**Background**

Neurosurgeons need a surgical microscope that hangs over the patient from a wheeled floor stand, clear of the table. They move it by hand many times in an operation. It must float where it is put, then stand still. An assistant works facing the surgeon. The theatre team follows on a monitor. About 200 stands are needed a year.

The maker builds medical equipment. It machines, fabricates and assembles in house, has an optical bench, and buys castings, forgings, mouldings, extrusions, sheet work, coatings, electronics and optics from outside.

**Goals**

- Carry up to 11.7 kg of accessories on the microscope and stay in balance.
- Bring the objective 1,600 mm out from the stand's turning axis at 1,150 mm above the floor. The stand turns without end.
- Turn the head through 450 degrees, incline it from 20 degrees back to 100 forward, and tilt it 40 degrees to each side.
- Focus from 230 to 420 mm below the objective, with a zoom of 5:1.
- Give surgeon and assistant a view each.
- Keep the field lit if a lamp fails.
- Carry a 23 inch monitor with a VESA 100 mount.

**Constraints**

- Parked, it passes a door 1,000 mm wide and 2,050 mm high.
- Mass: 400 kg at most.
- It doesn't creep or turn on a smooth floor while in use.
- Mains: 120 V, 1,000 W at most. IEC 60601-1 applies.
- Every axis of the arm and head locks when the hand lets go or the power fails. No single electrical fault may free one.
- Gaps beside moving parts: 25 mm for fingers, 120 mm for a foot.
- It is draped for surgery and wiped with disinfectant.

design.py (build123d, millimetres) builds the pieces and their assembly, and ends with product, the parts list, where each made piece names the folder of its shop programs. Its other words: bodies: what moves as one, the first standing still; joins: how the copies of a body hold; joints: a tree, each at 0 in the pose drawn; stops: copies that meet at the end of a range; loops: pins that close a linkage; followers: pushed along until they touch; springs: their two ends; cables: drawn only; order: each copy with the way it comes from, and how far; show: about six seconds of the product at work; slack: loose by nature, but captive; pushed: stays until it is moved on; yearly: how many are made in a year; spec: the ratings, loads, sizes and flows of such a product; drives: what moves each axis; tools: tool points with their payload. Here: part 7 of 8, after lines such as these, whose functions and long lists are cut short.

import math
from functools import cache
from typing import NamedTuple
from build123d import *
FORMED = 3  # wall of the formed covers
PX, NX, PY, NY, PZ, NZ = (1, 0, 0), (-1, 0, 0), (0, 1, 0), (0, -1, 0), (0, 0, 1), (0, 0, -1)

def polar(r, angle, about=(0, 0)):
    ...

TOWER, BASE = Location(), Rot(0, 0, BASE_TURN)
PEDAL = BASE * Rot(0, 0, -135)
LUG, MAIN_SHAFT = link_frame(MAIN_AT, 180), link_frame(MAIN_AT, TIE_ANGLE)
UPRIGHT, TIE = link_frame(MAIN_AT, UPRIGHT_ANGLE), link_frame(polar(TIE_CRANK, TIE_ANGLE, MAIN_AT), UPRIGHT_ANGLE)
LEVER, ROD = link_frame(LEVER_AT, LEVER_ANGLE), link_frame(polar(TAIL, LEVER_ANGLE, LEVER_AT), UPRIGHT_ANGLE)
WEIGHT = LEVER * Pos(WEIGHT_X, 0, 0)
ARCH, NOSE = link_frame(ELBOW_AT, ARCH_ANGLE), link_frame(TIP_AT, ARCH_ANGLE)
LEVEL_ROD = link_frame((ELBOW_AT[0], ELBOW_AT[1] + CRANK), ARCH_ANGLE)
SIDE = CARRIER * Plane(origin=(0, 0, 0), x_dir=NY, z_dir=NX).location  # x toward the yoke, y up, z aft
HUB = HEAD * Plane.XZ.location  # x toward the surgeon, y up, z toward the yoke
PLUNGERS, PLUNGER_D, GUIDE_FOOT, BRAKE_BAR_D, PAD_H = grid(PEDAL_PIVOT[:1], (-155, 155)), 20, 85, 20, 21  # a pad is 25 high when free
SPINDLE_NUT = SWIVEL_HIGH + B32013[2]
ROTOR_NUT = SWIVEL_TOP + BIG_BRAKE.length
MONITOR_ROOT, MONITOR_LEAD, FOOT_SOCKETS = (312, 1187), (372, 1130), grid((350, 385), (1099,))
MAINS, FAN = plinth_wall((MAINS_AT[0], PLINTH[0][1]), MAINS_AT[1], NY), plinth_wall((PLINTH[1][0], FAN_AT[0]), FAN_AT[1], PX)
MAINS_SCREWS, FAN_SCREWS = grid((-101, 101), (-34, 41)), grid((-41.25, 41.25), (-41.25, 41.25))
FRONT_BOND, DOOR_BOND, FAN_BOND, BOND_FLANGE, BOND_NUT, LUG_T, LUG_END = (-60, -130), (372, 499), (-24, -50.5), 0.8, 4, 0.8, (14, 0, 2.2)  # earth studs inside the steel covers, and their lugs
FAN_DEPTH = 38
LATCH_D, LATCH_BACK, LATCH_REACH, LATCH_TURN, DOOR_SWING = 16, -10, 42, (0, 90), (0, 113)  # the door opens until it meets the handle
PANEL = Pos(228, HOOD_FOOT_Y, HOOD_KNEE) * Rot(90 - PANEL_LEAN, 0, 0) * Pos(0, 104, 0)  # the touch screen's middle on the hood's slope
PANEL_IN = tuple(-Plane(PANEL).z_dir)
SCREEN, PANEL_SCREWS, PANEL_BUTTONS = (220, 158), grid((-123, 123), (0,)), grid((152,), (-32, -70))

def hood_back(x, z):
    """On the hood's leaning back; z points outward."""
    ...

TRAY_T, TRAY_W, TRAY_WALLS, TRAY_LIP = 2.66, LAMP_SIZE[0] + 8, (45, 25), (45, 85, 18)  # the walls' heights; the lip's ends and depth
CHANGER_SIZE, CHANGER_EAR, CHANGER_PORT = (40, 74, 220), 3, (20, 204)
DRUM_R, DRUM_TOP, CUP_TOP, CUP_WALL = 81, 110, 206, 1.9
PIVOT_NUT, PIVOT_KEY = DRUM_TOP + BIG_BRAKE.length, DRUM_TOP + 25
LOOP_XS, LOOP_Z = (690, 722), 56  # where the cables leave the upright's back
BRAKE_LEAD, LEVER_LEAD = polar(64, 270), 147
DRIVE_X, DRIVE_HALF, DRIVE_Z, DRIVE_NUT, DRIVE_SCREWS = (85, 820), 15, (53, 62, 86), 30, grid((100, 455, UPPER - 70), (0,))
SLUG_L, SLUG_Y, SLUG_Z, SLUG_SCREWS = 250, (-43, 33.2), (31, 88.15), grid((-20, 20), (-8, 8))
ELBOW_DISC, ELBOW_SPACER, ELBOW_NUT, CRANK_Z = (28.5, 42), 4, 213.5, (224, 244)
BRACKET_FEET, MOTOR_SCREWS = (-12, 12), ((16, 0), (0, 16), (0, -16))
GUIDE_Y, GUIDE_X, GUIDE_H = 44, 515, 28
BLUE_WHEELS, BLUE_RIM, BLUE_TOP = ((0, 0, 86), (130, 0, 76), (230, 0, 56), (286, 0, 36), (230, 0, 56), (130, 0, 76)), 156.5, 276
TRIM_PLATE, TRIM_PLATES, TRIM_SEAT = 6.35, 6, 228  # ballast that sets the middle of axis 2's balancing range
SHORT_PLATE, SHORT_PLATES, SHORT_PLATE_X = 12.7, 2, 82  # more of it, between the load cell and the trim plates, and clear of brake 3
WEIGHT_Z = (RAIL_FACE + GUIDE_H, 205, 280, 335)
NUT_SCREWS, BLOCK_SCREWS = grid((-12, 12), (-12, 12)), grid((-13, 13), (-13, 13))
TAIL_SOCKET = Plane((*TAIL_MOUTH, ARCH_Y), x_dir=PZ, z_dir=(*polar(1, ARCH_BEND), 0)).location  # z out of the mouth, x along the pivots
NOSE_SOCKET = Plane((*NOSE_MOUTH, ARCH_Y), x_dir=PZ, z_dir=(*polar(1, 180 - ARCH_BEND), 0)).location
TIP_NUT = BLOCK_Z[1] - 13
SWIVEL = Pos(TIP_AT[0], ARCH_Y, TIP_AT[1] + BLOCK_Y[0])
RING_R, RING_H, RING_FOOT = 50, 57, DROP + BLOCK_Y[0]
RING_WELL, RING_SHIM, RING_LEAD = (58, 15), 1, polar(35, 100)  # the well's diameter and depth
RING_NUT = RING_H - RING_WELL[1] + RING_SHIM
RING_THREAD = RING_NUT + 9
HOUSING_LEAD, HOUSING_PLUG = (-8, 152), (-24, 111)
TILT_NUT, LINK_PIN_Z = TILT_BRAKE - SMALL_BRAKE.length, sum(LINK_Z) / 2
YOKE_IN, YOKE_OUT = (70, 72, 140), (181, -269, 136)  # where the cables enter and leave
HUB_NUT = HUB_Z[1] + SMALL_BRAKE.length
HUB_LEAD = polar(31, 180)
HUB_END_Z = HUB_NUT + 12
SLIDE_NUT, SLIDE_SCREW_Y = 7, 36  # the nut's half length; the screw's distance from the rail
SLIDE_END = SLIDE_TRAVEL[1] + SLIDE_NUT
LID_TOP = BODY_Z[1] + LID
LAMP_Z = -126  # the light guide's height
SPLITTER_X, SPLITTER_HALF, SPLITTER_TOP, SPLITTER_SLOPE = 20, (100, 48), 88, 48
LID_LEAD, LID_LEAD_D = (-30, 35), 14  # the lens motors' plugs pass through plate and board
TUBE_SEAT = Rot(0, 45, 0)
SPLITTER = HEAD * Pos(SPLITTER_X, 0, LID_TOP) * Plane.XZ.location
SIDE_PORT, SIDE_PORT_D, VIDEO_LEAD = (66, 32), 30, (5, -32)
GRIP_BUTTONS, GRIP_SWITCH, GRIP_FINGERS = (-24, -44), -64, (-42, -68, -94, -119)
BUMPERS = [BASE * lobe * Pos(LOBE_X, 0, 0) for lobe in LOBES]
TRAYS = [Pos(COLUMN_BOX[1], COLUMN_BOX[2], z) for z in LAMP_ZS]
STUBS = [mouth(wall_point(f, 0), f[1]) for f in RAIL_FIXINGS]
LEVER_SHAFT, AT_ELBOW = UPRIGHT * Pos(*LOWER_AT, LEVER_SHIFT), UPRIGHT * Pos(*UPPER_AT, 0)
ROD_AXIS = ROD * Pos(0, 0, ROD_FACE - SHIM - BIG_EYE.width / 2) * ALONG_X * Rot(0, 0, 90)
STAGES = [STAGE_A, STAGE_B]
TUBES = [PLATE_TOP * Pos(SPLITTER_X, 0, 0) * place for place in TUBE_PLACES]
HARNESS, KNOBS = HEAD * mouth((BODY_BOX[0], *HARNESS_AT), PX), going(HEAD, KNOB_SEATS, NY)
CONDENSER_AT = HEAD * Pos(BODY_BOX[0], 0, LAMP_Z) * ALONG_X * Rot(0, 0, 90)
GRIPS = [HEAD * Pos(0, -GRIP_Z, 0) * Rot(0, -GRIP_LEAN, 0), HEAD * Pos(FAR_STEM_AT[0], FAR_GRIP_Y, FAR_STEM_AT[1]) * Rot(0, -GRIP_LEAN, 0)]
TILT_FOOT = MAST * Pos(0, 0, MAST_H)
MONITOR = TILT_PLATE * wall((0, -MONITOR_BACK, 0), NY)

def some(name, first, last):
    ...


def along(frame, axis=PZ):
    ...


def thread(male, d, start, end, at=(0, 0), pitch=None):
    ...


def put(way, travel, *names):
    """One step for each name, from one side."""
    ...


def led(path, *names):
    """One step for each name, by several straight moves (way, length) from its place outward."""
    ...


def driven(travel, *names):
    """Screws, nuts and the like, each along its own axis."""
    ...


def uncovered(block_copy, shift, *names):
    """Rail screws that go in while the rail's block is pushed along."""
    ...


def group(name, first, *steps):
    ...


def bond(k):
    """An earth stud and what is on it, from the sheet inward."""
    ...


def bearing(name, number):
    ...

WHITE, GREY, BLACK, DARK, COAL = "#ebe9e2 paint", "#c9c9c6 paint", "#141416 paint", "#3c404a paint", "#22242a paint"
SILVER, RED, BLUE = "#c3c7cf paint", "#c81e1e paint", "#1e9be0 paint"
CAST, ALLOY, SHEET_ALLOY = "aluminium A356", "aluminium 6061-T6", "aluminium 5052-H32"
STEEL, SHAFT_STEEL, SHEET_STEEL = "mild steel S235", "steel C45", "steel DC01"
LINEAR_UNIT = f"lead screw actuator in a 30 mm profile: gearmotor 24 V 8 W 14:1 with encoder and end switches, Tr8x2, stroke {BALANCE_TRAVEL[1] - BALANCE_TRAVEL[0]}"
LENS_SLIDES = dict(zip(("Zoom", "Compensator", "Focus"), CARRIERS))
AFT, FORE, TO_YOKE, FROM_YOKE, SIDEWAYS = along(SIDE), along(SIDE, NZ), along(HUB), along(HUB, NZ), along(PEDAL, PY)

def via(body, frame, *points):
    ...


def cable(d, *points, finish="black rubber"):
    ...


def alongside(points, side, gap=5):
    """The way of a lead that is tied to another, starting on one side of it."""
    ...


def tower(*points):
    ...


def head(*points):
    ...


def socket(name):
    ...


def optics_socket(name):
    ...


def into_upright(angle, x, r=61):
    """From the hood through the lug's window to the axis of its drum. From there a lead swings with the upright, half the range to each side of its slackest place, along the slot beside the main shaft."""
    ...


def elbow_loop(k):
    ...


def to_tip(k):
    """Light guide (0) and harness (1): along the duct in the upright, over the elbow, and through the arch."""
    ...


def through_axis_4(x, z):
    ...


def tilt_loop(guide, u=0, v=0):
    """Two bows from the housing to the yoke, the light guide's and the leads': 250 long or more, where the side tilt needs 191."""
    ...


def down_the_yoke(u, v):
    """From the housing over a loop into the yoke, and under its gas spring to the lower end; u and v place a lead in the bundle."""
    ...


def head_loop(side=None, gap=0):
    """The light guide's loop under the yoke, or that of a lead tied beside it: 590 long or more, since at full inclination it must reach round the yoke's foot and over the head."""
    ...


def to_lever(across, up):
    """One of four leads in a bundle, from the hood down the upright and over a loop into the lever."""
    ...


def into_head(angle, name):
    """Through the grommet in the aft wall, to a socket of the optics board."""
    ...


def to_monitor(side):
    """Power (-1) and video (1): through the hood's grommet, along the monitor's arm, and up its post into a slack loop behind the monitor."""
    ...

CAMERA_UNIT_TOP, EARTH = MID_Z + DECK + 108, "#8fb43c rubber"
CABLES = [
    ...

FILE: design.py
    *[cable(3, *socket("buttons"), *via("tower", PANEL, (x + 4, y, -34), (x, y, -14))) for x, y in PANEL_BUTTONS],
    *[cable(4, *socket(f"foot {k}"), *tower((430, -150, 1100)), *via("tower", hood_back(*at), (0, 0, -44), (0, 0, -18))) for k, at in enumerate(FOOT_SOCKETS, 1)],
    cable(4, *socket("camera"), *tower((408, -134, 1092), (400, -122, 1060), (400, -122, 1000), (400, -122, CAMERA_UNIT_TOP))),
    cable(6, *socket("monitor"), *tower((410, -130, 1112)), *to_monitor(-1)),
    cable(4, *tower((366, -124, CAMERA_UNIT_TOP), (366, -124, 1000), (366, -124, 1070), (368, -116, 1104)), *to_monitor(1)),
    cable(4, *socket("brake 2"), *tower((262, -232, 1104)), *into_upright(7, 205), *via("upright", UPRIGHT, (-14, -60, 40), (*BRAKE_LEAD, 80), (*BRAKE_LEAD, DRUM_TOP))),
    cable(4, *socket("balance"), *tower((310, -200, 1104), (255, -220, 1104)), *into_upright(12, 199), *via("upright", UPRIGHT, (-10, -60, 26), (30, -58, 44), (62, -34, 62), (70, -8, 72), (DRIVE_X[0], 0, 74))),
    cable(4, *socket("brake 3"), *to_lever(1, 1), *via("lever", LEVER, (96, 30, 190), (72, 22, 192))),
    cable(4, *socket("load cell"), *tower((360, -190, 1104)), *to_lever(-1, 1), *via("lever", LEVER, (142, 22, 178), (156, 14, 178))),
    cable(4, *socket("weight motor"), *tower((330, -190, 1100)), *to_lever(1, -1), *via("lever", LEVER, (146, 16, 193), (172, 12, 194), (220, 14, 194), (282, 19, 180), (302, 14, 162), (322, 6, 148))),
    cable(4, *socket("encoder"), *tower((345, -190, 1102)), *to_lever(-1, -1), *via("lever", LEVER, (146, 20, 196), (172, 17, 197), (220, 19, 197), (284, 20, 184), (306, 10, 164), (327, 2, 148))),
    cable(8, *via("tower", TRAYS[0], *[(TRAY_W + CHANGER_PORT[0], y, CHANGER_PORT[1]) for y in (46, 20)]), *tower((396, -262, 732), (350, -286, 762), (280, -280, 770), (236, -276, 810), (218, -278, 900), (215, -282, 1040), (190, -255, 1095)),
          *into_upright(32, 172), *to_tip(0), *through_axis_4(4.6, 0), *down_the_yoke(5, 0), *via("yoke", SIDE, (196, -330, 150)),
          *head_loop(), *head((-286, -22, -152), (-226, 0, LAMP_Z - 2)), *via("optics", CONDENSER_AT, (0, 0, -72), (0, 0, -50))),
    cable(6, *socket("harness"), *tower((240, -258, 1105)), *into_upright(41, 158), *to_tip(1), *through_axis_4(-4, -2.5), *down_the_yoke(-4, -2.5),
          *via("yoke", SIDE, (208, -318, 138)), *head_loop(PX, 7.5), *head((-278, -36, -116), (-216, -16, -66)), *via("optics", HARNESS, (0, 0, 66), (0, 0, 46))),
    cable(5, *via("optics", HARNESS, (0, 0, -9), (0, 0, -19)), *head((-66, -20, -52)), *optics_socket("harness")),
    cable(4, *tower((345, -124, CAMERA_UNIT_TOP), (345, -124, 1000), (345, -124, 1062), (330, -170, 1112), (280, -214, 1122), (200, -240, 1116)), *into_upright(48, 150), *alongside(to_tip(1), PY), *through_axis_4(-3, 3), *down_the_yoke(-3, 3),
          *via("yoke", SIDE, (212, -316, 143)), *head_loop(NY, 6.5), *head((-278, -44, -114), (-200, -40, -62), (-106, -58, -24), (-60, -68, 30), (-16, -58, 100), (14, -10, 132)),
          *via("optics", SPLITTER, *[(VIDEO_LEAD[0], y, VIDEO_LEAD[1]) for y in (SPLITTER_TOP + 16, SPLITTER_TOP, SPLITTER_TOP - 14)]), *head((14, 27, 66), (-12, 26, 54), (-40, 26, 36), (-53, 20, 28), (-55, 16, LID_TOP + 20))),
    cable(3, *socket("brake 4"), *tower((240, -246, 1110)), *into_upright(53, 144), *alongside(to_tip(1), NY, 4.5),
          *via("tip", SWIVEL, (RING_LEAD[0], 8, RING_H + 7), (RING_LEAD[0], 16, RING_H + 2.5), (RING_LEAD[0], 27, RING_H + 2.5), *[(*RING_LEAD, z) for z in (RING_H - 3, RING_H - 12, RING_H - 24, 0)])),
    *[cable(18, *via("upright", UPRIGHT, (LOOP_XS[k] + 2, 58, LOOP_Z), (LOOP_XS[k] + 5, 70, LOOP_Z)), *elbow_loop(k)) for k in (0, 1)],  # their sleeves at the elbow
    *[cable(16, *via("housing", SIDE, (HOUSING_LEAD[0] + u, HOUSING_LEAD[1], 52)), *tilt_loop(u > 0), *via("yoke", SIDE, (YOKE_IN[0] - 6, YOKE_IN[1] - u, YOKE_IN[2]))) for u in (3, -3)],  # and at the side tilt
    cable(3, *via("housing", SIDE, (0, 38, -48), (0, 54, -48), (0, 62, -30), (0, 100, -20), (-6, HOUSING_LEAD[1] - 10, 4)), *down_the_yoke(0, -5.5),
          *via("yoke", SIDE, (203, -322, 135)), *head_loop(PY, 6), *head((-276, -28, -118), (-196, 2, -66)), *into_head(180, "brake 5")),
    cable(3, *via("head arm", HUB, (*HUB_LEAD, HUB_NUT), (*HUB_LEAD, HUB_END_Z + 6), (-56, -30, HUB_END_Z + 14)), *head_loop(PY, 9.5), *head((-272, -24, -122), (-194, 6, -70)), *into_head(240, "brake 6")),
    cable(4, *via("bed", GRIPS[0], (3, 0, GRIP_BUTTONS[0]), (-2, 0, -50), (0, 0, -120), (0, 0, -146), (0, 14, -175)), *head((-60, -130, -160), (-135, -20, -104)), *into_head(300, "grip 1")),
    cable(4, *via("optics", GRIPS[1], (3, 0, GRIP_BUTTONS[0]), (-2, 0, -50), (0, 0, -120), (0, 0, -146), (-18, -8, -168)), *head((-112, 70, -150), (-128, 30, -84)), *into_head(0, "grip 2")),
    *[cable(3, *via(body, grip, (3, 0, z), (-4, side * 4, z + 6), (-4, side * 4, GRIP_BUTTONS[0] - 6), (3, 0, GRIP_BUTTONS[0]))) for body, grip in zip(("bed", "optics"), GRIPS) for z, side in ((GRIP_BUTTONS[1], 1), (GRIP_SWITCH, -1))],
    *[cable(3, *via(body, stage, (-SLIDE_END - 8, SLIDE_SCREW_Y + 17, 6), (-54, SLIDE_SCREW_Y + 14, 8)), *head((-70, -84, -70 - 14 * k), (-122, -40, -40 - 8 * k)), *into_head(120 - 60 * k, f"slide {'AB'[k]}"))
      for k, (body, stage) in enumerate(zip(("bed", "cross slide"), STAGES))],
    *[cable(3, *head((*c.screw, LID_TOP + 52), *way, *[(*polar(3, 120 * k, LID_LEAD), z) for z in (24, 4, -24)], (-24, 24, -46)), *optics_socket(name.lower()))
      for k, ((name, c), way) in enumerate(zip(LENS_SLIDES.items(), ([(-2, 36, 60), (-22, 36, 46)], [(46, -36, 62), (10, -20, 68), (-16, 16, 52)], [(2, -30, 60), (-18, 0, 50)])))],
    *[cable(3, *via("optics", knob, (0, 0, -11), (0, 0, -14)), *head(*way), *optics_socket(f"knob {k}"))
      for k, (knob, way) in enumerate(zip(KNOBS, ([(20, 50, -46), (-6, 48, -48)], [(56, 48, -116), (20, 49, -80), (-6, 48, -56)])), 1)],
]

ORDER = [
    {"put": ["Base frame-1"]},
    *[step for k in range(1, 5) for step in put(NZ, 200, f"Castor plate-{k} + Castor fork-{k} + Castor wheel-{k}")], *driven(200, "Castor screw"),
    *group("plungers", "Plunger pin", put(SIDEWAYS, 200, "Toggle", "Plunger-2"), put(along(PEDAL, NY), 60, "Plunger-1"), driven(20, "Plunger screw"), put(NZ, 30, "Floor pad")),
    *group("floor brake", "Pedal bracket", put(SIDEWAYS, 40, "Pedal washer", "Brake cam", "Pedal spring", "Pedal axle")),
    *put(NZ, 150, "@floor brake"), *driven(150, "Pedal bracket screw"), *put(NZ, 150, "@plungers"), *driven(40, "Link shim-3", "Toggle screw"),
    *put(PZ, 200, "Spindle"), *driven(200, "Spindle screw"), *driven(200, "Base spacer", "Lobe buffer"), *[step for k, b in enumerate(BUMPERS, 1) for step in put(along(b, PX), 180, f"Horseshoe-{k}")],
    *group("base cover", "Base cover", *[put(along(b, PX), 250, f"Bumper-{k + 1}") for k, b in enumerate(BUMPERS)], driven(20, "Bumper screw", "Bumper nut")),
    *put(PZ, 400, "@base cover"), *driven(200, *some("Cover washer", 1, 4), "Base cover screw"), *led([(PZ, 2), (along(PEDAL, PX), 300)], "Pedal"), *driven(20, "Pedal screw"),
    *put(PZ, 200, "Swivel cone-1"),
    *group("tower frame", "Foot", put(NZ, 60, "Swivel cup-1"), put(PZ, 80, "Swivel cup-2", "Column", "Lower post"), driven(100, "Column screw", "Foot screw", "Earth bolt", "Earth bolt washer", "Earth bolt nut")),
    *put(PZ, 200, "@tower frame"), *put(PZ, 120, "Swivel cone-2", "Swivel tab washer", "Swivel nut"), *put(along(BASE, PX), 20, "Arm key-1"), *put(PZ, 100, "Arm brake-1 + Arm brake rotor-1"), *driven(100, *some("Arm brake screw", 1, 6), "Arm tab washer-4", "Arm nut-4"),
    *put(PZ, 600, "Fan duct", "Transformer", "Inrush limiter"), *driven(600, "Duct screw", "Transformer screw", "Limiter screw", "Plinth spacer"),
    *group("fan plate", "Fan plate", put(along(FAN, NZ), 20, *bond(3)[:2])),
    *group("plinth", "Plinth", put(along(MAINS), 60, "Mains panel", "Blanking plate", "Cord clip", "Inlet", "Mains switch"), driven(25, "Mains panel screw", "Mains panel nut", "Inlet screw", "Inlet nut", "Earth stud", "Earth washer", "Earth nut"), put(along(FAN), 20, "@fan plate"), put(along(FAN, NZ), 20, *bond(3)[2:]), put(along(FAN, NZ), 40, "Fan"), driven(30, "Fan screw")),
    *put(PZ, 800, "@plinth"), *driven(700, "Plinth screw"),
    *put(PZ, 650, "Plenum"), *driven(100, "Plenum screw"), *put(PX, 300, "Lamp tray"), *driven(300, "Tray screw"), *put(PX, 300, "Lamp changer"), *driven(300, "Changer screw"),
    *put(NY, 300, "Lamp module"), *driven(150, "Lamp screw"), *put(PZ, 650, "Lamp supply"),
    *group("mid deck", "Mid deck", put(PZ, 50, "Upper post"), driven(40, "Post screw")), *put(PZ, 300, "@mid deck"), *driven(300, "Mid deck screw"),
    *put(PZ, 300, "Supply"), *driven(200, "Supply screw"), *put(PZ, 300, "Camera unit"), *driven(300, "Camera unit screw"),
    *put(PZ, 150, "Lug"), *driven(300, "Lug screw"), *put(NY, 30, "Lug cap"), *driven(30, "Lug cap screw"),
    *put(PX, 450, "Top deck"), *driven(250, "Top deck screw", "Board spacer"), *led([(PZ, 3), (PX, 250)], "Controller board"), *driven(250, "Board screw"),
    *put(PY, 50, "Pivot shaft-1"), *driven(200, "Main shaft screw"), *put(PY, 200, "Swing stop"),
    *group("tie", "Tie", put(NY, 20, "Tie rib"), put(PY, 20, "Tie bush")), *driven(200, "Tie pin-1"), *put(PY, 200, "@tie"), *driven(200, "Tie washer-1", "Tie screw-1"),
    *group("balance", "Balance drive + Balance nut", put(NY, 60, "Balance weight"), driven(40, "Balance weight screw")),
    # The elbow shaft is pressed in before its second bearing, so that an anvil tube can back the first
    *group("upright", "Upright", put(NY, 100, bearing("Swing bearing", 1), bearing("Elbow bearing", 1), *some("Stop buffer", 1, 2)), put(PY, 40, bearing("Swing bearing", 2), *some("Stop buffer", 3, 4)),
           put(NY, 260, "Elbow shaft"), put(PY, 170, bearing("Elbow bearing", 2)), put(NY, 260, "Pivot shaft-2"), driven(100, "Lever shaft screw"), put(NY, 100, "End weight", "Cable duct", "@balance"), driven(80, "End weight screw", "Balance drive screw")),
    *put(PY, 200, "@upright"), *driven(60, "Tie pin-2", "Tie washer-2", "Tie screw-2"),
    *put(along(MAIN_SHAFT, PX), 100, "Arm key-2"), *put(PY, 80, "Arm brake-2 + Arm brake rotor-2"), *driven(80, *some("Arm brake screw", 7, 12), "Arm tab washer-1", "Arm nut-1"), *put(PY, 120, "Brake cup"), *driven(30, "Cup screw"),
    *led([(NY, 1), (along(UPRIGHT, PX), 300)], "Upper cover"), *led([(NY, 1), (along(UPRIGHT, NX), 300)], "Lower cover"), *driven(20, "Upright cover screw", "Upright knob"), *put(NY, 20, "Elbow cap"),
    *group("weight drive", "Screw bracket-1", led([(along(LEVER, NX), 5), (PY, 60)], "Weight motor + Weight nut"), led([(along(LEVER, PX), 25), (NY, 60)], *some("Weight motor screw", 1, 1)), led([(along(LEVER, PX), 25), (PY, 60)], *some("Weight motor screw", 2, 3)), put(along(LEVER, PX), 30, "Screw bush", "Screw bracket-2")),
    *group("lever", "Lever", put(NY, 40, bearing("Lever bearing", 1), "Lift stop"), put(PY, 80, bearing("Lever bearing", 2), "Sensor arm", "Load cell", "Trim post", "@weight drive", "Weight rail-1 + Weight block-1", "Weight rail-2 + Weight block-2"), driven(60, "Load cell screw", "Trim post screw", "Bracket screw"),
           *[uncovered(f"Weight block-{k}", along(LEVER, (28, 0, 0)), *some("Weight rail screw", 4 * k - 3, 4 * k - 1)) + driven(30, f"Weight rail screw-{4 * k}") for k in (1, 2)]),
    *put(PY, 160, "@lever"), *put(along(LEVER_SHAFT, PX), 100, "Arm key-3"), *put(PY, 80, "Arm brake-3 + Arm brake rotor-3"), *driven(90, *some("Arm brake screw", 13, 18), "Arm tab washer-2", "Arm nut-2"), *put(PY, 80, *some("Short trim plate", 1, SHORT_PLATES)), *put(PY, 60, *some("Trim plate", 1, TRIM_PLATES), "Trim nut"), *put(PY, 130, "Lever cover"), *driven(30, *some("Cover washer", 5, 6), "Lever cover screw"),
    *group("arch", "Arch", put(along(ARCH * TAIL_SOCKET, NZ), 80, "Tail"), put(along(NOSE * NOSE_SOCKET, NZ), 80, "Nose"), driven(50, "Socket screw"), put(PY, 60, "Tip pin", bearing("Arch bearing", 2), *some("Stop buffer", 5, 6)), put(NY, 40, bearing("Arch bearing", 1)), put(along(NOSE, NY), 70, "Tip keeper")),
    *put(PY, 160, "Elbow spacer", "@arch"), *driven(50, "Arm tab washer-3", "Arm nut-3"),
    *group("crank", "Crank", put(NY, 40, "Arch stop", "Stop guard"), driven(30, "Guard screw")), *put(PY, 50, "@crank", "Crank cap"), *put(PX, 90, "Crank pin"),
    *group("rear rod", "Rear rod", put(along(ROD_AXIS, NZ), 400, "Big eye-1"), put(along(ROD_AXIS), 1300, "Rod sleeve", "Rod collar"), put(along(ROD_AXIS), 30, "Big eye-2"), driven(30, "Sleeve screw"), put(PY, 30, bearing("Rod bearing", 1), bearing("Rod bearing", 3), "Rod shim"), put(NY, 50, "Rod spacer", bearing("Rod bearing", 2), bearing("Rod bearing", 4))),
    *led([(NY, 12), (PX, 1000)], "@rear rod"), *driven(70, "Rod washer", "Rod pin"), *driven(15, "Big cap"),
    *group("tip", "Tip block", put(NY, 30, bearing("Tip bearing", 1)), put(PY, 80, "Tip sleeve", bearing("Tip bearing", 2)), put(NZ, 40, "Swivel ring"), driven(40, "Ring screw"), put(NZ, 30, bearing("Rotation bearing", 1)), put(PZ, 60, "Rotation sleeve", bearing("Rotation bearing", 2)), put(NZ, 50, "Rotation brake-1 + Rotation brake rotor-1", "Stop sleeve"), driven(60, "Stop screw", *some("Head brake screw", 1, 2)), put(NZ, 130, "@housing"),
           put(PZ, 30, "Rotation shim"), driven(30, "Rotation tab washer", "Rotation nut-1", "Rotation circlip")),
    *put(PY, 120, "@tip"), *driven(30, "Head tab washer-1", "Head nut-1"), *put(PY, 20, "Tip cap"),
    *group("levelling rod", "Levelling rod", put(along(LEVEL_ROD, NX), 30, "Small eye-1"), put(along(LEVEL_ROD, PX), 30, "Small eye-2"), put(NY, 30, bearing("Levelling bearing", 1), bearing("Levelling bearing", 3), "Levelling shim"), put(PY, 40, "Levelling spacer", bearing("Levelling bearing", 2), bearing("Levelling bearing", 4))),
    *put(PY, 50, "@levelling rod"), *driven(60, "Levelling washer", "Levelling pin", "Small cap"),
    *put(AFT, 150, "@yoke"), *driven(40, "Link washer-1", "Link screw-1"), *put(TO_YOKE, 10, "Head key-2"), *put(FORE, 60, "Head brake-1 + Head brake rotor-1"), *driven(70, *some("Head brake screw", 3, 5), "Head tab washer-2", "Head nut-2"), *put(FORE, 30, "Tilt cover"), *driven(30, "Tilt cover screw", "Housing plug"),
    *led([(FORE, 25), (NZ, 400)], "@head"), *put(NZ, 60, "Head arm pin"), *put(AFT, 50, "Light guide ferrule"), *driven(15, "Ferrule screw", "Harness plug"),
    *put(PY, 60, "Weight carriage"), *driven(60, "Carriage screw", "Weight nut screw"), *put(PY, 30, "Weight disc"), *driven(30, "Disc screw"), *put(PY, 30, "Weight ring", "Weight cap"), *led([(NY, 135), (PX, 600)], "Weight bolt"), *put(along(WEIGHT, PY), 120, "Trim weight"), *driven(70, "Trim screw"),
    *group("lower front", "Lower front", put(NX, 20, *bond(1)), put(PX, 30, "Holder spacer"), driven(20, "Holder nut"), put(PX, 50, "Switch holder", "Switch hanger"), driven(40, "Holder screw")),
    *group("front panel", "Front panel", put(NY, 20, "Lamp door", "Hinge pin-1 + Hinge barrel-1", "Hinge pin-2 + Hinge barrel-2", "Door handle", "Latch housing + Door knob"), driven(20, "Handle screw", "Switch stud", "Latch nut"),
           put(PY, 20, "Latch cam", "Door switch", *bond(2)), driven(20, "Latch screw", "Switch nut")),
    *group("upper front", "Upper front", driven(10, "Hatch nut")),
    *put(NY, 300, "@lower front", "@front panel", "@upper front", "Hatch"), *led([(PY, 58), (PX, 600)], "Lower back", "Upper back"), *driven(25, "Cabinet washer", "Door screw", "Front screw", "Hatch screw", "Back screw"),
    *group("rail", "Rail", *[put(along(stub, NZ), 20, name) for stub, name in zip(STUBS, ("Long stub-1", "Long stub-2", "Short stub", "Back stub"))], driven(30, "Rail plug")), *put(PZ, 300, "@rail"), *driven(60, "Rail screw"),
    *group("hood", "Hood", put(NZ, 250, "Drip tray"), put(PANEL_IN, 25, "Touch screen"), put(along(PANEL), 30, "Bezel"), driven(30, "Bezel screw", "Panel button", "Grommet", "Foot switch socket")), *put(PZ, 260, "@hood"), *driven(25, "Hood screw"),
    *put(PY, 100, "Monitor bracket"), *driven(140, "Monitor bracket screw"), *put(PZ, 40, "Monitor stop-1", "Thrust washer-1"),
    *group("long arm", "Long arm", put(NZ, 30, "Monitor bush-1"), put(PZ, 30, "Monitor stop-2")), *put(PZ, 40, "@long arm", "Monitor spring-1"), *driven(70, "Root pivot"), *put(PZ, 20, "Thrust washer-2"),
    *group("post", "Monitor post", put(NZ, 30, "Monitor stop-3")),
    *group("short arm", "Short arm", put(NZ, 30, "Monitor bush-2"), put(PZ, 30, "Monitor bush-3", "Thrust washer-3", "@post"), put(NZ, 30, "Monitor spring-3"), driven(60, "Monitor pivot-2")),
    *put(PZ, 40, "@short arm", "Monitor spring-2"), *driven(70, "Monitor pivot-1"),
    *put(PZ, 40, "Tilt foot + Tilt plate"), *put(along(TILT_FOOT, PX), 50, "Tilt pin"), *driven(40, "Tilt foot screw"), *put(along(MONITOR), 60, "Monitor + Monitor screen"), *led([(along(MONITOR, NZ), 20), (along(MONITOR, PY), 300)], "VESA screw"),
    *led([(PZ, 8.5), ((0, -0.7071, 0.7071), 90)], "Cord hook"), *put(along(MAINS), 40, "Cord socket", "Cord plug"),
]


def rail_screws(k):
    return [step for n, shift in ((2 * k - 1, 12), (2 * k, -12)) for step in uncovered(f"Slide block-{k}", along(STAGES[k - 1], (shift, 0, 0)), f"Slide rail screw-{n}")]


OPTICS = [
    *group("mirrors", "Mirror cheek-1", put(PZ, 20, "Folding mirror-1"), put(FORE, 40, "Folding mirror-2"), put(NZ, 30, "Partial mirror"), put(FROM_YOKE, 20, "Mirror cheek-2")),
    *[step for k in (1, 2) for step in group(f"variator cell {k}", f"Variator cell-{k}", put(PZ, 20, f"Zoom lens-{k}")) + group(f"compensator cell {k}", f"Compensator cell-{k}", put(NZ, 20, f"Compensator lens-{k}"))],
    *group("zoom", "Zoom carrier", put(PZ, 30, "Carrier bush-1", "@variator cell 1", "@variator cell 2"), driven(20, *some("Cell screw", 1, 4))),
    *group("compensator", "Compensator carrier", put(PZ, 30, "Carrier bush-2", "@compensator cell 1", "@compensator cell 2"), driven(20, *some("Cell screw", 5, 8))),
    *group("focus", "Focus carrier", put(PZ, 30, "Carrier bush-3", "Focus lens")),
    *group("optics plate", "Optics plate", put(PZ, 120, "Guide rod"), put(PZ, 40, "Fixed lens", "Splitter cube", "Camera head", "@mirrors"), driven(30, "Camera screw", "Cheek screw"),
           put(NZ, 100, "@zoom", "@compensator"), put(FROM_YOKE, 20, "Steady plunger-1 + Steady pin-1", "Steady plunger-2 + Steady pin-2"), put(NZ, 100, "@focus"), put(PZ, 130, *[f"{name} motor + {name} nut" for name in LENS_SLIDES]), driven(80, "Lens motor screw"), put(PZ, 80, "Splitter housing"), driven(130, "Splitter screw"),
           driven(120, "Optics board spacer"), put(NZ, 110, "Optics board"), driven(110, "Optics board screw")),
    *group("condenser", "Condenser", put(FORE, 90, "Collector lens", "Relay lens", "Condenser lens")), *group("objective", "Objective cell", put(PZ, 20, "Front lens")),
    *group("optics", "Optics body", put(AFT, 110, "@condenser"), driven(30, "Condenser screw", "Harness socket", "Lead grommet"), put(PZ, 150, "Lamp prism"), put(NZ, 20, "@objective"), driven(30, "Objective screw"),
           put(FROM_YOKE, 30, "Grip stem", "Encoder-1 + Knob-1", "Encoder-2 + Knob-2"), put(PZ, 40, "Stem pin"), put(PZ, 120, "@optics plate"), driven(100, "Optics plate screw"), driven(30, "Port cap", "Tube pin", "Video grommet"),
           *[put(along(tube_at * TUBE_SEAT), 60, f"Tube body-{k} + Tube bracket-{k} + Prism case-{2 * k - 1} + Prism case-{2 * k}") for k, tube_at in enumerate(TUBES, 1)], driven(40, "Tube screw", "Eyepiece")),
    *group("inclination shaft", "Inclination shaft", put(TO_YOKE, 150, "Inclination stop")),
    # The bare shaft goes into its first bearing while an anvil tube can back that inner ring; the second is pressed by both rings, with the flange on the anvil
    *group("head", "Head arm", put(FROM_YOKE, 50, bearing("Inclination bearing", 1)), put(FROM_YOKE, 170, "@inclination shaft"), put(TO_YOKE, 100, bearing("Inclination bearing", 2)), put(FORE, 60, "Head key-3"),
           put(TO_YOKE, 100, "Head brake-2 + Head brake rotor-2"), driven(80, "Head tab washer-3", "Head nut-3"), put(TO_YOKE, 100, "Hub cover"), driven(100, "Hub screw"), put(FROM_YOKE, 30, "Slide bed"), driven(30, "Bed screw"),
           put(FROM_YOKE, 30, "Slide rail-1 + Slide block-1", "Slide motor-1 + Slide nut-1"), rail_screws(1), driven(30, *some("Slide motor screw", 1, 2)), put(FROM_YOKE, 30, "Cross slide"), driven(30, *some("Slide screw", 1, 6)),
           put(FROM_YOKE, 30, "Slide rail-2 + Slide block-2", "Slide motor-2 + Slide nut-2"), rail_screws(2), driven(30, *some("Slide motor screw", 3, 4)), put(FROM_YOKE, 30, "Mount plate"), driven(30, *some("Slide screw", 7, 12)),
           put(FROM_YOKE, 60, "@optics"), driven(40, "Mount screw"), put(TO_YOKE, 40, "Grip-1"), put(FROM_YOKE, 40, "Grip-2"), driven(25, "Grip screw", "Grip plug", "Grip button", "Thumb switch")),
]
CARRIER_GROUPS = [
    *group("housing", "Housing", put(FORE, 50, bearing("Tilt bearing", 1)), put(AFT, 30, bearing("Tilt bearing", 2)), put(PZ, 70, "Skirt"), driven(70, "Skirt screw"), put(PZ, 80, "Rotation shaft"), driven(130, "Rotation shaft screw"),
           put(PZ, 130, "Stop ring", "Stop dowel", "Rotation spacer"), put(FORE, 10, "Head key-1")),
    *group("upper link", "Upper link", put(FORE, 20, bearing("Link bearing", 1), "Link shim-1"), put(AFT, 20, bearing("Link bearing", 2), "Link shim-2")),
    *group("yoke rod", "Yoke rod", put(AFT, 20, "Yoke bush", "Tilt peg"), put(FORE, 30, "Spring spacer", "Balance spring + Balance spring rod"), driven(40, "Spring post")),
    # Each axle goes into the bearing under its disc, backed by an anvil tube through the empty seat; the other bearing is pressed by both rings, with the disc on the anvil
    *group("yoke", "Yoke", put(AFT, 70, bearing("Yoke bearing", 2), bearing("Yoke bearing", 4)), put(AFT, 160, "Upper axle", "Lower axle"), put(FORE, 60, bearing("Yoke bearing", 1), bearing("Yoke bearing", 3)), put(AFT, 160, "Spring pin"), driven(60, "Yoke pin"), put(AFT, 70, "@yoke rod"),
           driven(60, "Yoke washer", "Yoke pin screw"), put(AFT, 30, "Tilt hook", "Tilt spring"), driven(90, "Tilt screw"), put(AFT, 20, "Yoke cover"), driven(20, "Yoke screw"), put(FORE, 80, "Axle shim", "Lower link", "Tilt shaft", "Tilt stop", "@upper link"), put(NZ, 70, "Link pin"), driven(50, "Link washer-2", "Link screw-2")),
]

product = {
    "name": "Surgical microscope on an overhead stand",
    "yearly": 200,
    "pieces": {
        "Base frame": {"folder": "base_frame", "material": "cast iron", "finish": BLACK},
        "Base cover": {"folder": "base_cover", "material": "ABS", "finish": "black plastic"},
        "Bumper": {"folder": "bumper", "material": "ABS", "finish": "black plastic"},
        "Bumper screw": {"bought": "ISO7380 M4x12", "finish": "blackened steel"},
        "Nut M4": {"bought": "ISO4032 M4"},
        "Base spacer": {"bought": "hexagon spacer M5 x 20, male and female", "finish": "zinc steel", "material": "steel", "threads": [thread(True, 5, 0, -10), thread(False, 5, 20, 5)]},
        "Lobe buffer": {"bought": "rubber buffer 30 x 20, M8 x 10, 70 Shore A", "finish": "black rubber", "material": "rubber", "grams": 28, "threads": [thread(True, 8, 0, -10)]},
        "Horseshoe": {"folder": "horseshoe", "material": "rubber", "finish": "black rubber"},
        "Cover washer": {"bought": "rubber washer 5.1 x 12 x 1", "finish": "black rubber", "material": "rubber EPDM"},
        "Button screw M5x10": {"bought": "button screw ISO 7380 M5 x 10 with locking patch", "finish": "blackened steel", "material": "steel", "threads": [thread(True, 5, 0, -10)]},
        "Castor plate": {"bought": "swivel castor 130, 200 kg", "finish": "zinc steel", "material": "steel", "grams": 350},
        "Castor fork": {"bought": "swivel castor 130, 200 kg", "finish": "zinc steel", "material": "steel", "grams": 600},
        "Castor wheel": {"bought": "swivel castor 130, 200 kg", "finish": "dark grey plastic", "material": "polyurethane", "grams": 650},
        "Castor screw": {"bought": "ISO4762 M8x25"},
        "Pedal bracket": {"folder": "pedal_bracket", "material": STEEL, "finish": "zinc steel"},
        "Pedal bracket screw": {"bought": "ISO4762 M8x65"},
        "Brake cam": {"folder": "brake_cam", "material": STEEL, "finish": "zinc steel"},
        "Pedal": {"folder": "pedal", "material": ALLOY, "finish": "aluminium"},
        "Pedal screw": {"bought": "ISO7380 M5x16"},
        "Floor pad": {"bought": "rubber buffer 30 x 25, M8, 55 Shore A, drawn squeezed", "finish": "black rubber", "material": "rubber", "grams": 35, "threads": [thread(True, 8, PAD_H, PAD_H + 12)]},
        "Plunger": {"folder": "plunger", "material": SHAFT_STEEL, "finish": "blackened steel"},
        "Plunger screw": {"bought": "ISO4026 M6x8"},
        "Plunger pin": {"bought": "ground shaft 20 f7 x 350", "finish": "steel", "material": "steel C45"},
        "Toggle": {"folder": "toggle", "material": STEEL, "finish": "zinc steel"},
        "Toggle screw": {"bought": "shoulder screw ISO 7379 12 x 16", "finish": "blackened steel", "material": "steel", "threads": [thread(True, 10, 0, -16)]},
        "Pedal axle": {"bought": "shoulder screw ISO 7379 16 x 20", "finish": "blackened steel", "material": "steel", "threads": [thread(True, 12, 0, -18)]},
        "Pedal washer": {"bought": "thrust washer 16.2 x 34 x 3", "finish": "bronze", "material": "bronze"},
        "Pedal spring": {"bought": "disc spring 31.5 x 16.3 x 1.75, free 2.45", "finish": "blackened steel", "material": "spring steel"},
        "Spindle": {"folder": "spindle", "material": SHAFT_STEEL, "finish": "blackened steel", "threads": [thread(True, 65, SPINDLE_NUT - 2, SPINDLE_NUT + 14, pitch=2), thread(True, 40, ROTOR_NUT - 2, ROTOR_NUT + 11, pitch=1.5)]},
        "Spindle screw": {"bought": "ISO4762 M12x35"},
        "Swivel cone": {"bought": "taper roller bearing 32013", "finish": "steel", "material": "steel", "grams": 430},
        "Swivel cup": {"bought": "taper roller bearing 32013", "finish": "steel", "material": "steel", "grams": 190},
        "Swivel nut": {"bought": "locknut KM13 M65x2", "finish": "steel", "material": "steel", "threads": [thread(False, 65, 0, 12, pitch=2)]},
        "Swivel tab washer": {"bought": "tab washer MB13, 65 x 92 x 1.5", "finish": "steel", "material": "steel"},
        "Arm brake": {"bought": "permanent-magnet brake 24 V 26 W 80 N m", "finish": "zinc steel", "material": "steel", "grams": 3900},
        "Arm brake rotor": {"bought": "permanent-magnet brake 24 V 26 W 80 N m", "finish": "steel", "material": "steel", "grams": 650},
        "Arm brake screw": {"bought": "ISO4762 M6x60"},
        "Arm key": {"bought": "parallel key DIN 6885 A 12 x 8 x 32", "finish": "steel", "material": "steel"},
        "Foot": {"folder": "foot", "material": CAST},
        "Earth bolt": {"bought": "ISO4762 M6x35"},
        "Earth bolt washer": {"bought": "serrated lock washer DIN 6798 A 6.4 x 11 x 1", "finish": "steel", "material": "steel"},
        "Earth bolt nut": {"bought": "ISO4032 M6"},
        "Column": {"folder": "column", "material": "aluminium 6063-T6"},
        "Column screw": {"bought": "ISO4762 M10x45"},
        "Lug": {"folder": "lug", "material": CAST, "finish": WHITE},
        "Lug screw": {"bought": "ISO4762 M10x40"},
        "Lug cap": {"folder": "lug_cap", "material": SHEET_ALLOY, "finish": WHITE},
        "Lug cap screw": {"bought": "ISO10642 M3x12"},
        "Lower post": {"folder": "lower_post", "material": ALLOY},
        "Upper post": {"folder": "upper_post", "material": ALLOY},
        "Foot screw": {"bought": "ISO4762 M6x35"},
        "Mid deck": {"folder": "mid_deck", "material": SHEET_ALLOY},
        "Top deck": {"folder": "top_deck", "material": SHEET_ALLOY},
        "Cap screw M6x20": {"bought": "ISO4762 M6x20"},
        "Post screw": {"bought": "ISO10642 M6x20"},
        "Plinth": {"folder": "plinth", "material": "ABS V0", "finish": GREY},
        "Plinth spacer": {"bought": "hexagon spacer M5 x 102, male and female", "finish": "zinc steel", "material": "steel", "threads": [thread(True, 5, 0, -10), thread(False, 5, 102, 87)]},
        "Plinth screw": {"bought": "ISO7380 M5x10"},
        "Mains panel": {"folder": "mains_panel", "material": SHEET_STEEL, "finish": BLACK},
        "Blanking plate": {"folder": "blanking_plate", "material": SHEET_STEEL, "finish": BLACK},
        "Cord clip": {"bought": "P-clip 9", "finish": "white plastic", "material": "PA6", "grams": 2},
        "Button screw M4x10": {"bought": "ISO7380 M4x10"},
        "Inlet": {"bought": "mains inlet IEC 60320 C20 16 A with filter", "finish": "black plastic", "material": "plastic", "grams": 90},
        "Earth stud": {"bought": "ISO7380 M5x16"},
        "Earth washer": {"bought": "serrated lock washer DIN 6798 A 5.3 x 10 x 1", "finish": "steel", "material": "steel"},
        "Earth nut": {"bought": "ISO4032 M5"},
        "Bonding stud": {"bought": "weld stud ISO 13918 PT M4 x 12", "finish": "steel", "material": "steel", "threads": [thread(True, 4, BOND_FLANGE, BOND_FLANGE + 12)]},
        "Bonding lug": {"bought": "ring terminal DIN 46234 4-2.5, tinned", "finish": "nickel", "material": "copper"},
        "Bonding washer": {"bought": "serrated lock washer DIN 6798 A 4.3 x 8 x 0.5", "finish": "steel", "material": "steel"},
        "Mains switch": {"bought": "two-pole rocker circuit breaker 250 V 15 A", "finish": "#1e9e6a plastic", "material": "plastic", "grams": 40},
        "Cord socket": {"bought": "cord connector IEC 60320 C19 16 A", "finish": "#f0501e plastic", "material": "plastic", "grams": 45},
        "Cord plug": {"bought": "hospital-grade mains plug 15 A", "finish": "#f0501e plastic", "material": "plastic", "grams": 60},
        "Fan plate": {"folder": "fan_plate", "material": SHEET_STEEL, "finish": "zinc steel"},
        "Fan": {"bought": "fan 92 x 38, 24 V 12 W, 50 l/s, 150 Pa", "finish": "black plastic", "material": "plastic", "grams": 190, "threads": [thread(False, 4, 0, -FAN_DEPTH, p) for p in FAN_SCREWS]},
        "Fan duct": {"folder": "fan_duct", "material": "PA12", "finish": "white plastic"},
        "Plenum": {"folder": "plenum", "material": SHEET_STEEL, "finish": "zinc steel"},
        "Fan screw": {"bought": "ISO7380 M4x16"},
        "Lower front": {"folder": "lower_front", "material": SHEET_STEEL, "finish": WHITE},
        "Lower back": {"folder": "lower_back", "material": SHEET_STEEL, "finish": WHITE},
        "Upper front": {"folder": "upper_front", "material": SHEET_STEEL, "finish": WHITE},
        "Upper back": {"folder": "upper_back", "material": SHEET_STEEL, "finish": WHITE},
        "Cabinet washer": {"bought": "serrated lock washer DIN 6798 A 4.3 x 8 x 0.8", "finish": "steel", "material": "steel"},
        "Lamp door": {"folder": "lamp_door", "material": SHEET_STEEL, "finish": WHITE},
        "Front panel": {"folder": "front_panel", "material": SHEET_STEEL, "finish": WHITE},
        "Hinge pin": {"bought": "weld-on hinge 8 x 40, three knuckles", "finish": WHITE, "material": "mild steel S235"},
        "Hinge barrel": {"bought": "weld-on hinge 8 x 40, three knuckles", "finish": WHITE, "material": "mild steel S235"},
        "Door switch": {"bought": "microswitch V3, 24 V 5 A", "finish": "black plastic", "material": "plastic", "grams": 7},
        "Switch stud": {"bought": "weld stud M3 x 15", "finish": "steel", "material": "mild steel S235", "threads": [thread(True, 3, 1, 15)]},

        "Switch nut": {"bought": "ISO4032 M3"},
        "Button screw M4x12": {"bought": "ISO7380 M4x12"},
        "Door handle": {"folder": "door_handle", "material": "stainless steel 304", "finish": "stainless steel"},
        "Door knob": {"bought": "quarter-turn latch 16 with wing knob and detent", "finish": "chrome", "material": "zinc", "threads": [thread(False, 4, LATCH_BACK - 2.9, LATCH_BACK + 6)]},
        "Latch housing": {"bought": "quarter-turn latch 16 with wing knob and detent", "finish": "chrome", "material": "zinc", "threads": [thread(True, LATCH_D, LATCH_BACK, 0, pitch=1)]},
        "Latch nut": {"bought": "panel nut M16 x 1", "finish": "zinc steel", "material": "steel", "threads": [thread(False, LATCH_D, 0, 3, pitch=1)]},
        "Latch cam": {"bought": "latch cam 42, cranked", "finish": "zinc steel", "material": "zinc"},
        "Button screw M4x8": {"bought": "ISO7380 M4x8"},
        "Hatch": {"folder": "hatch", "material": SHEET_STEEL, "finish": WHITE},
        "Hatch nut": {"bought": "CLINCH M4"},
        "Switch holder": {"folder": "switch_holder", "material": "ABS", "finish": WHITE},
        "Switch hanger": {"folder": "switch_hanger", "material": SHEET_STEEL, "finish": WHITE},
        "Holder spacer": {"bought": "hexagon spacer M5 x 34, male and female", "finish": "zinc steel", "material": "steel", "threads": [thread(True, 5, 0, -10), thread(False, 5, 34, 19)]},
        "Holder nut": {"bought": "ISO4032 M5"},
        "Holder screw": {"bought": "ISO7380 M5x12"},
        "Hood": {"folder": "hood", "material": "ABS V0", "finish": WHITE},
        "Drip tray": {"folder": "drip_tray", "material": "PA12", "finish": "#3c404a plastic"},
        "Grommet": {"bought": "cable grommet for an 18 mm hole", "finish": "black rubber", "material": "rubber EPDM", "grams": 3},
        "Foot switch socket": {"bought": "snap-in round socket, 4 poles, 24 V 2 A", "finish": "black plastic", "material": "plastic", "grams": 8},
        "Bezel": {"folder": "bezel", "material": SHEET_ALLOY, "finish": "white paint"},
        "Touch screen": {"bought": "touch panel 10.4 inch with RS-485, 24 V 12 W", "finish": "#3a4048 plastic", "material": "plastic", "grams": 900, "threads": [thread(False, 3, -FORMED, -FORMED - 8, p) for p in PANEL_SCREWS]},
        "Button screw M3x10": {"bought": "ISO7380 M3x10"},
        "Panel button": {"bought": "snap-in push button 12 mm, 24 V 2 A", "finish": "light grey plastic", "material": "plastic", "grams": 5},
        "Rail": {"folder": "rail", "material": STEEL, "finish": RED},
        "Short stub": {"folder": "short_stub", "material": STEEL, "finish": RED},
        "Back stub": {"folder": "back_stub", "material": STEEL, "finish": RED},
        "Long stub": {"folder": "long_stub", "material": STEEL, "finish": RED},
        "Rail screw": {"bought": "ISO4762 M8x25"},
        "Rail plug": {"bought": "ribbed tube plug 32", "finish": "#c81e1e plastic", "material": "plastic", "grams": 6},
        "Cord hook": {"folder": "cord_hook", "material": "stainless steel 304", "finish": "stainless steel"},
        "Lamp module": {"bought": "xenon lamp module 300 W with igniter, heat sink, fan and thermal cut-out", "finish": "aluminium", "material": "aluminium", "grams": 2600},
        "Lamp supply": {"bought": "xenon lamp power supply 230 V 350 W with 24 V enable input", "finish": "aluminium", "material": "aluminium", "grams": 1500},
        "Supply": {"bought": "medical power supply 230 V to 24 V 12.5 A", "finish": "aluminium", "material": "aluminium", "grams": 800},
        "Camera unit": {"bought": "camera controller 24 V 20 W", "finish": "#30353c paint", "material": "steel", "grams": 2200},
        "Lamp screw": {"bought": "knurled thumb screw M4 x 8", "finish": "steel", "material": "steel", "threads": [thread(True, 4, 0, -8)]},
        "Lamp tray": {"folder": "lamp_tray", "material": SHEET_STEEL, "finish": "zinc steel"},
        "Tray screw": {"bought": "ISO10642 M4x10"},
        "Lamp changer": {"bought": "two-lamp changer with heat filter, motor dimmer and shutter, RS-485, 24 V 6 W", "finish": "aluminium", "material": "aluminium", "grams": 900},
        "Changer screw": {"bought": "ISO4762 M4x6"},
        "Supply screw": {"bought": "ISO4762 M4x8"},
        "Cap screw M4x10": {"bought": "ISO4762 M4x10"},
        "Transformer": {"bought": "toroidal isolating transformer 100 to 240 V, 1600 VA, with thermal fuse", "finish": "black plastic", "material": "steel", "grams": 11500},
        "Transformer screw": {"bought": "ISO4762 M8x110"},
        "Inrush limiter": {"bought": "transformer soft-start relay 100 to 240 V, 16 A: 10 ohm for 150 ms, then bridged; resets in 20 ms", "finish": "grey plastic", "material": "plastic", "grams": 110},
        "Controller board": {"folder": "controller_board", "material": "FR4", "finish": "green"},
        "Board spacer": {"bought": "hexagon spacer M3 x 10, male and female", "finish": "zinc steel", "material": "steel", "threads": [thread(True, 3, 0, -6), thread(False, 3, 10, 1)]},
        "Cap screw M3x6": {"bought": "ISO4762 M3x6"},
        "Pivot shaft": {"folder": "pivot_shaft", "material": SHAFT_STEEL, "finish": "blackened steel", "threads": [thread(True, 40, PIVOT_NUT - 2, PIVOT_NUT + 11, pitch=1.5)]},
        "Main shaft screw": {"bought": "ISO4762 M8x35"},
        "Cap screw M8x40": {"bought": "ISO4762 M8x40"},
        "Swing stop": {"bought": "hardened dowel pin ISO 8734 12 m6 x 60", "finish": "steel", "material": "bearing steel 100Cr6"},
        "Stop buffer": {"bought": "polyurethane buffer 13 x 14, 90 Shore A", "finish": "#c8a23c rubber", "material": "polyurethane rubber"},
        "Upright": {"folder": "upright", "material": CAST, "finish": WHITE},
        "Swing bearing inner": {"bought": "angular contact ball bearing 7008", "finish": "steel", "material": "steel"},
        "Swing bearing outer": {"bought": "angular contact ball bearing 7008", "finish": "steel", "material": "steel"},
        "Arm nut": {"bought": "locknut KM8 M40x1.5", "finish": "steel", "material": "steel", "threads": [thread(False, 40, 0, 9, pitch=1.5)]},
        "Arm tab washer": {"bought": "tab washer MB8, 40 x 62 x 1.25", "finish": "steel", "material": "steel"},
        "Brake cup": {"folder": "brake_cup", "material": "aluminium 3003-H14", "finish": WHITE},
        "Upper cover": {"folder": "upper_cover", "material": SHEET_ALLOY, "finish": WHITE},
        "Lower cover": {"folder": "lower_cover", "material": SHEET_ALLOY, "finish": WHITE},
        "Upright cover screw": {"bought": "ISO10642 M3x10"},
        "Upright knob": {"bought": "knurled thumb screw M8 x 8", "finish": "chrome", "material": "steel", "threads": [thread(True, 8, 0, -8)]},
        "Balance drive": {"bought": LINEAR_UNIT, "finish": "aluminium", "material": "aluminium", "grams": 1250, "threads": [thread(False, 5, DRIVE_Z[2], DRIVE_Z[2] - 12, p) for p in DRIVE_SCREWS]},
        "Balance nut": {"bought": LINEAR_UNIT, "finish": "aluminium", "material": "aluminium", "grams": 110, "threads": [thread(False, 4, DRIVE_Z[0], DRIVE_Z[0] + 7.5, p) for p in SLUG_SCREWS]},
        "Flat screw M5x20": {"bought": "ISO10642 M5x20"},
        "Cable duct": {"folder": "cable_duct", "material": SHEET_ALLOY, "finish": "aluminium"},
        "Balance weight": {"folder": "balance_weight", "material": STEEL, "finish": "zinc steel"},
        "Balance weight screw": {"bought": "ISO4762 M4x20"},
        "End weight": {"folder": "end_weight", "material": STEEL, "finish": "zinc steel"},
        "End weight screw": {"bought": "ISO4762 M12x50"},
        "Elbow cap": {"folder": "elbow_cap", "material": "ABS", "finish": "white plastic"},
        "Tie": {"folder": "tie", "material": "structural steel S355", "finish": "zinc steel"},
        "Tie rib": {"folder": "tie_rib", "material": STEEL, "finish": "zinc steel"},
        "Tie bush": {"bought": "full-complement drawn cup needle roller bearing HN1210, 12 x 16 x 10", "finish": "steel", "material": "bearing steel 100Cr6", "grams": 5},
        "Tie pin": {"bought": "hardened dowel pin with internal thread ISO 8735 12 m6 x 24", "finish": "steel", "material": "bearing steel 100Cr6", "threads": [thread(False, 6, 24, 12)]},
        "Tie washer": {"bought": "large washer 6.4 x 18 x 1.6", "finish": "steel", "material": "steel"},
        "Tie screw": {"bought": "ISO7380 M6x10"},
        "Elbow shaft": {"folder": "elbow_shaft", "material": SHAFT_STEEL, "finish": "blackened steel", "threads": [thread(True, 40, ELBOW_NUT - 2, CRANK_Z[0], pitch=1.5)]},
        "Elbow bearing inner": {"bought": "angular contact ball bearing 7008", "finish": "steel", "material": "steel"},
        "Elbow bearing outer": {"bought": "angular contact ball bearing 7008", "finish": "steel", "material": "steel"},
        "Elbow spacer": {"bought": "spacer ring 40.1 x 48 x 4", "finish": "steel", "material": "steel"},
        "Arch bearing inner": {"bought": "angular contact ball bearing 7008", "finish": "steel", "material": "steel"},
        "Arch bearing outer": {"bought": "angular contact ball bearing 7008", "finish": "steel", "material": "steel"},
        "Crank": {"folder": "crank", "material": ALLOY, "finish": DARK},
        "Crank cap": {"folder": "crank_cap", "material": "ABS", "finish": "black plastic"},
        "Crank pin": {"bought": "grooved pin ISO 8740 8 x 55", "finish": "steel", "material": "steel"},
        "Arch stop": {"bought": "hardened dowel pin ISO 8734 12 m6 x 35", "finish": "steel", "material": "bearing steel 100Cr6"},
        "Stop guard": {"folder": "stop_guard", "material": SHEET_ALLOY, "finish": WHITE},
        "Lever": {"folder": "lever", "material": "cast iron", "finish": BLACK},
        "Lever bearing inner": {"bought": "angular contact ball bearing 7008", "finish": "steel", "material": "steel"},
        "Lever bearing outer": {"bought": "angular contact ball bearing 7008", "finish": "steel", "material": "steel"},
        "Lift stop": {"bought": "hardened dowel pin ISO 8734 12 m6 x 35", "finish": "steel", "material": "bearing steel 100Cr6"},
        "Sensor arm": {"folder": "sensor_arm", "material": STEEL, "finish": "zinc steel"},
        "Load cell": {"bought": "bending beam load cell 1 kN with overload stop, 5 V", "finish": "stainless steel", "material": "stainless steel", "grams": 520},
        "Load cell screw": {"bought": "ISO4762 M8x35"},
        "Lever cover": {"folder": "lever_cover", "material": "ABS", "finish": BLUE},
        "Trim post": {"folder": "trim_post", "material": SHAFT_STEEL, "finish": "blackened steel", "threads": [thread(True, 12, TRIM_SEAT + 12, BLUE_TOP - FORMED)]},
        "Trim post screw": {"bought": "ISO4762 M10x55", "finish": "blackened steel"},
        "Trim plate": {"folder": "trim_plate", "material": STEEL, "finish": "zinc steel"},
        "Trim nut": {"bought": "ISO4035 M12"},
        "Screw bracket": {"folder": "screw_bracket", "material": ALLOY, "finish": "black anodised aluminium"},
        "Flat screw M5x12": {"bought": "ISO10642 M5x12"},
        "Weight motor": {"bought": "lead screw actuator: gearmotor 24 V 30 W 30:1 with encoder and end switches, Tr16x4", "finish": "steel", "material": "steel", "grams": 1150, "threads": [thread(False, 4, 0, -10, p) for p in MOTOR_SCREWS]},
        "Weight nut": {"bought": "lead screw actuator: gearmotor 24 V 30 W 30:1 with encoder and end switches, Tr16x4", "finish": "bronze", "material": "bronze", "grams": 600, "threads": [thread(False, 5, WEIGHT_Z[0], WEIGHT_Z[0] - 14, p) for p in NUT_SCREWS]},
        "Weight motor screw": {"bought": "ISO10642 M4x20"},
        "Screw bush": {"bought": "plain bush 12 x 20 x 12.7, its outside oversize for an H7 seat", "finish": "bronze", "material": "bronze"},
        "Weight rail": {"bought": "profile rail guide size 15, 230 long", "finish": "steel", "material": "steel", "grams": 330},
        "Weight block": {"bought": "profile rail guide size 15, 230 long", "finish": "steel", "material": "steel", "grams": 180, "threads": [thread(False, 4, GUIDE_H, GUIDE_H - 5.6, p) for p in BLOCK_SCREWS]},
        "Weight rail screw": {"bought": "ISO4762 M4x20"},
        "Weight carriage": {"folder": "weight_carriage", "material": STEEL, "finish": BLACK},
        "Weight ring": {"folder": "weight_ring", "material": STEEL, "finish": BLACK},
        "Weight cap": {"folder": "weight_cap", "material": STEEL, "finish": BLACK},
        "Carriage screw": {"bought": "ISO4762 M4x25"},
        "Weight nut screw": {"bought": "ISO4762 M5x30"},
        "Weight bolt": {"bought": "ISO4762 M12x120"},
        "Trim weight": {"folder": "trim_weight", "material": "cast iron", "finish": BLACK},
        "Trim screw": {"bought": "ISO4762 M8x60"},
        "Rear rod": {"folder": "rear_rod", "material": STEEL, "finish": BLACK},
        "Big eye": {"folder": "big_eye", "material": STEEL, "finish": BLACK},
        "Big cap": {"folder": "big_cap", "material": "ABS", "finish": "black plastic"},
        "Rod sleeve": {"folder": "rod_sleeve", "material": ALLOY, "finish": BLACK},
        "Rod collar": {"folder": "rod_collar", "material": ALLOY, "finish": BLACK},
        "Sleeve screw": {"bought": "ISO4026 M5x8"},
        "Rod bearing inner": {"bought": "BEARING 6201"},
        "Rod bearing outer": {"bought": "BEARING 6201"},
        "Rod spacer": {"bought": "spacer ring 12.1 x 17 x 3", "finish": "steel", "material": "steel"},
        "Rod pin": {"bought": "shoulder screw ISO 7379 12 x 40, class 12.9, with locking patch", "finish": "blackened steel", "material": "steel", "threads": [thread(True, 10, 0, -16)]},
        "Rod washer": {"bought": "shim ring 12.1 x 18 x 1", "finish": "steel", "material": "steel"},
        "Rod shim": {"bought": "shim ring 12.1 x 18 x 2", "finish": "steel", "material": "steel"},
        "Levelling rod": {"folder": "levelling_rod", "material": STEEL, "finish": BLACK},
        "Small eye": {"folder": "small_eye", "material": STEEL, "finish": BLACK},
        "Small cap": {"folder": "small_cap", "material": "ABS", "finish": "dark grey plastic"},
        "Levelling bearing inner": {"bought": "BEARING 608"},
        "Levelling bearing outer": {"bought": "BEARING 608"},
        "Levelling spacer": {"bought": "spacer ring 8.1 x 12 x 4", "finish": "steel", "material": "steel"},
        "Levelling pin": {"bought": "shoulder screw ISO 7379 8 x 25, class 12.9, with locking patch", "finish": "blackened steel", "material": "steel", "threads": [thread(True, 6, 0, -11)]},
        "Levelling washer": {"bought": "shim ring 8.1 x 12 x 0.5", "finish": "steel", "material": "steel"},
        "Levelling shim": {"bought": "shim ring 8.1 x 12 x 2", "finish": "steel", "material": "steel"},
        "Tail": {"folder": "tail", "material": CAST, "finish": WHITE},
        "Arch": {"folder": "arch", "material": "aluminium 6061-T6", "finish": SILVER},
        "Nose": {"folder": "nose", "material": CAST, "finish": WHITE},
        "Socket screw": {"bought": "dog-point set screw ISO 4028 M6x10", "finish": "steel", "material": "steel", "threads": [thread(True, 6, 0, -7)]},
        "Tip keeper": {"bought": "grooved pin ISO 8740 6 x 50", "finish": "steel", "material": "steel"},
        "Tip pin": {"folder": "tip_pin", "material": SHAFT_STEEL, "threads": [thread(True, 25, TIP_NUT - 2, TIP_NUT + 9, pitch=1.5)]},
        "Tip block": {"folder": "tip_block", "material": ALLOY, "finish": DARK},
        "Tip cap": {"folder": "tip_cap", "material": "ABS", "finish": "#4a4f5a plastic"},
        "Tip bearing inner": {"bought": "BEARING 6005"},
        "Tip bearing outer": {"bought": "BEARING 6005"},
        "Tip sleeve": {"bought": "ground spacer sleeve 25.1 x 31 x 45", "finish": "steel", "material": "steel"},
        "Head nut": {"bought": "locknut KM5 M25x1.5", "finish": "steel", "material": "steel", "threads": [thread(False, 25, 0, 7, pitch=1.5)]},
        "Head tab washer": {"bought": "tab washer MB5, 25 x 42 x 1.25", "finish": "steel", "material": "steel"},
        "Swivel ring": {"folder": "swivel_ring", "material": ALLOY, "finish": DARK},
        "Ring screw": {"bought": "ISO4762 M8x25"},
        "Rotation bearing inner": {"bought": "deep groove ball bearing 6906", "finish": "steel", "material": "steel"},
        "Rotation bearing outer": {"bought": "deep groove ball bearing 6906", "finish": "steel", "material": "steel"},
        "Rotation nut": {"bought": "locknut KM6 M30x1.5", "finish": "steel", "material": "steel", "threads": [thread(False, 30, 0, 7, pitch=1.5)]},
        "Rotation tab washer": {"bought": "tab washer MB6, 30 x 49 x 1.25", "finish": "steel", "material": "steel"},
        "Rotation circlip": {"bought": "shaft circlip DIN 471 28 x 1.5, groove 26.6 x 1.6", "finish": "blackened steel", "material": "spring steel"},
        "Rotation sleeve": {"bought": "ground spacer sleeve 30.1 x 35 x 24", "finish": "steel", "material": "steel"},
        "Rotation shim": {"bought": "shim ring 30.1 x 35 x 1", "finish": "steel", "material": "steel"},
        "Rotation brake": {"bought": "permanent-magnet brake 24 V 12 W 12 N m, bore 30", "finish": "zinc steel", "material": "steel", "grams": 540},
        "Rotation brake rotor": {"bought": "permanent-magnet brake 24 V 12 W 12 N m, bore 30", "finish": "steel", "material": "steel", "grams": 115},
        "Head brake": {"bought": "permanent-magnet brake 24 V 12 W 12 N m", "finish": "zinc steel", "material": "steel", "grams": 560},
        "Head brake rotor": {"bought": "permanent-magnet brake 24 V 12 W 12 N m", "finish": "steel", "material": "steel", "grams": 95},
        "Head key": {"bought": "parallel key DIN 6885 A 8 x 7 x 18", "finish": "steel", "material": "steel"},
        "Head brake screw": {"bought": "ISO7380 M4x40"},
        "Stop screw": {"bought": "ISO4762 M4x40"},
        "Stop sleeve": {"bought": "spacer sleeve 4.2 x 10 x 3", "finish": "steel", "material": "steel"},
        "Rotation shaft": {"folder": "rotation_shaft", "material": SHAFT_STEEL, "threads": [thread(True, 30, RING_FOOT + RING_NUT - 1, RING_FOOT + RING_THREAD, pitch=1.5)]},
        "Rotation shaft screw": {"bought": "ISO4762 M5x16"},
        "Stop ring": {"folder": "stop_ring", "material": STEEL, "finish": "zinc steel"},
        "Stop dowel": {"bought": "hardened dowel pin ISO 8734 6 m6 x 16", "finish": "steel", "material": "bearing steel 100Cr6"},
        "Rotation spacer": {"bought": "spacer sleeve 30.1 x 40 x 3", "finish": "steel", "material": "steel"},
        "Housing": {"folder": "housing", "material": CAST, "finish": WHITE},
        "Skirt": {"folder": "skirt", "material": "PA12", "finish": WHITE},
        "Tilt cover": {"folder": "tilt_cover", "material": "PA12", "finish": WHITE},
        "Button screw M3x12": {"bought": "ISO7380 M3x12"},
        "Housing plug": {"bought": "ISO7380 M6x8"},
        "Tilt shaft": {"folder": "tilt_shaft", "material": SHAFT_STEEL, "threads": [thread(True, 25, TILT_NUT - 9, TILT_NUT + 2, pitch=1.5)]},
        "Tilt bearing inner": {"bought": "BEARING 6805"},
        "Tilt bearing outer": {"bought": "BEARING 6805"},
        "Lower link": {"folder": "lower_link", "material": ALLOY, "finish": WHITE},
        "Upper link": {"folder": "upper_link", "material": ALLOY, "finish": WHITE},
        "Link pin": {"bought": "grooved pin ISO 8740 6 x 55", "finish": "steel", "material": "steel"},
        "Tilt stop": {"bought": "hardened dowel pin ISO 8734 6 m6 x 18", "finish": "steel", "material": "bearing steel 100Cr6"},
        "Link bearing inner": {"bought": "BEARING 6201"},
        "Link bearing outer": {"bought": "BEARING 6201"},
        "Link screw": {"bought": "shoulder screw ISO 7379 12 x 12, with locking patch", "finish": "blackened steel", "material": "steel", "threads": [thread(True, 10, 0, -16)]},
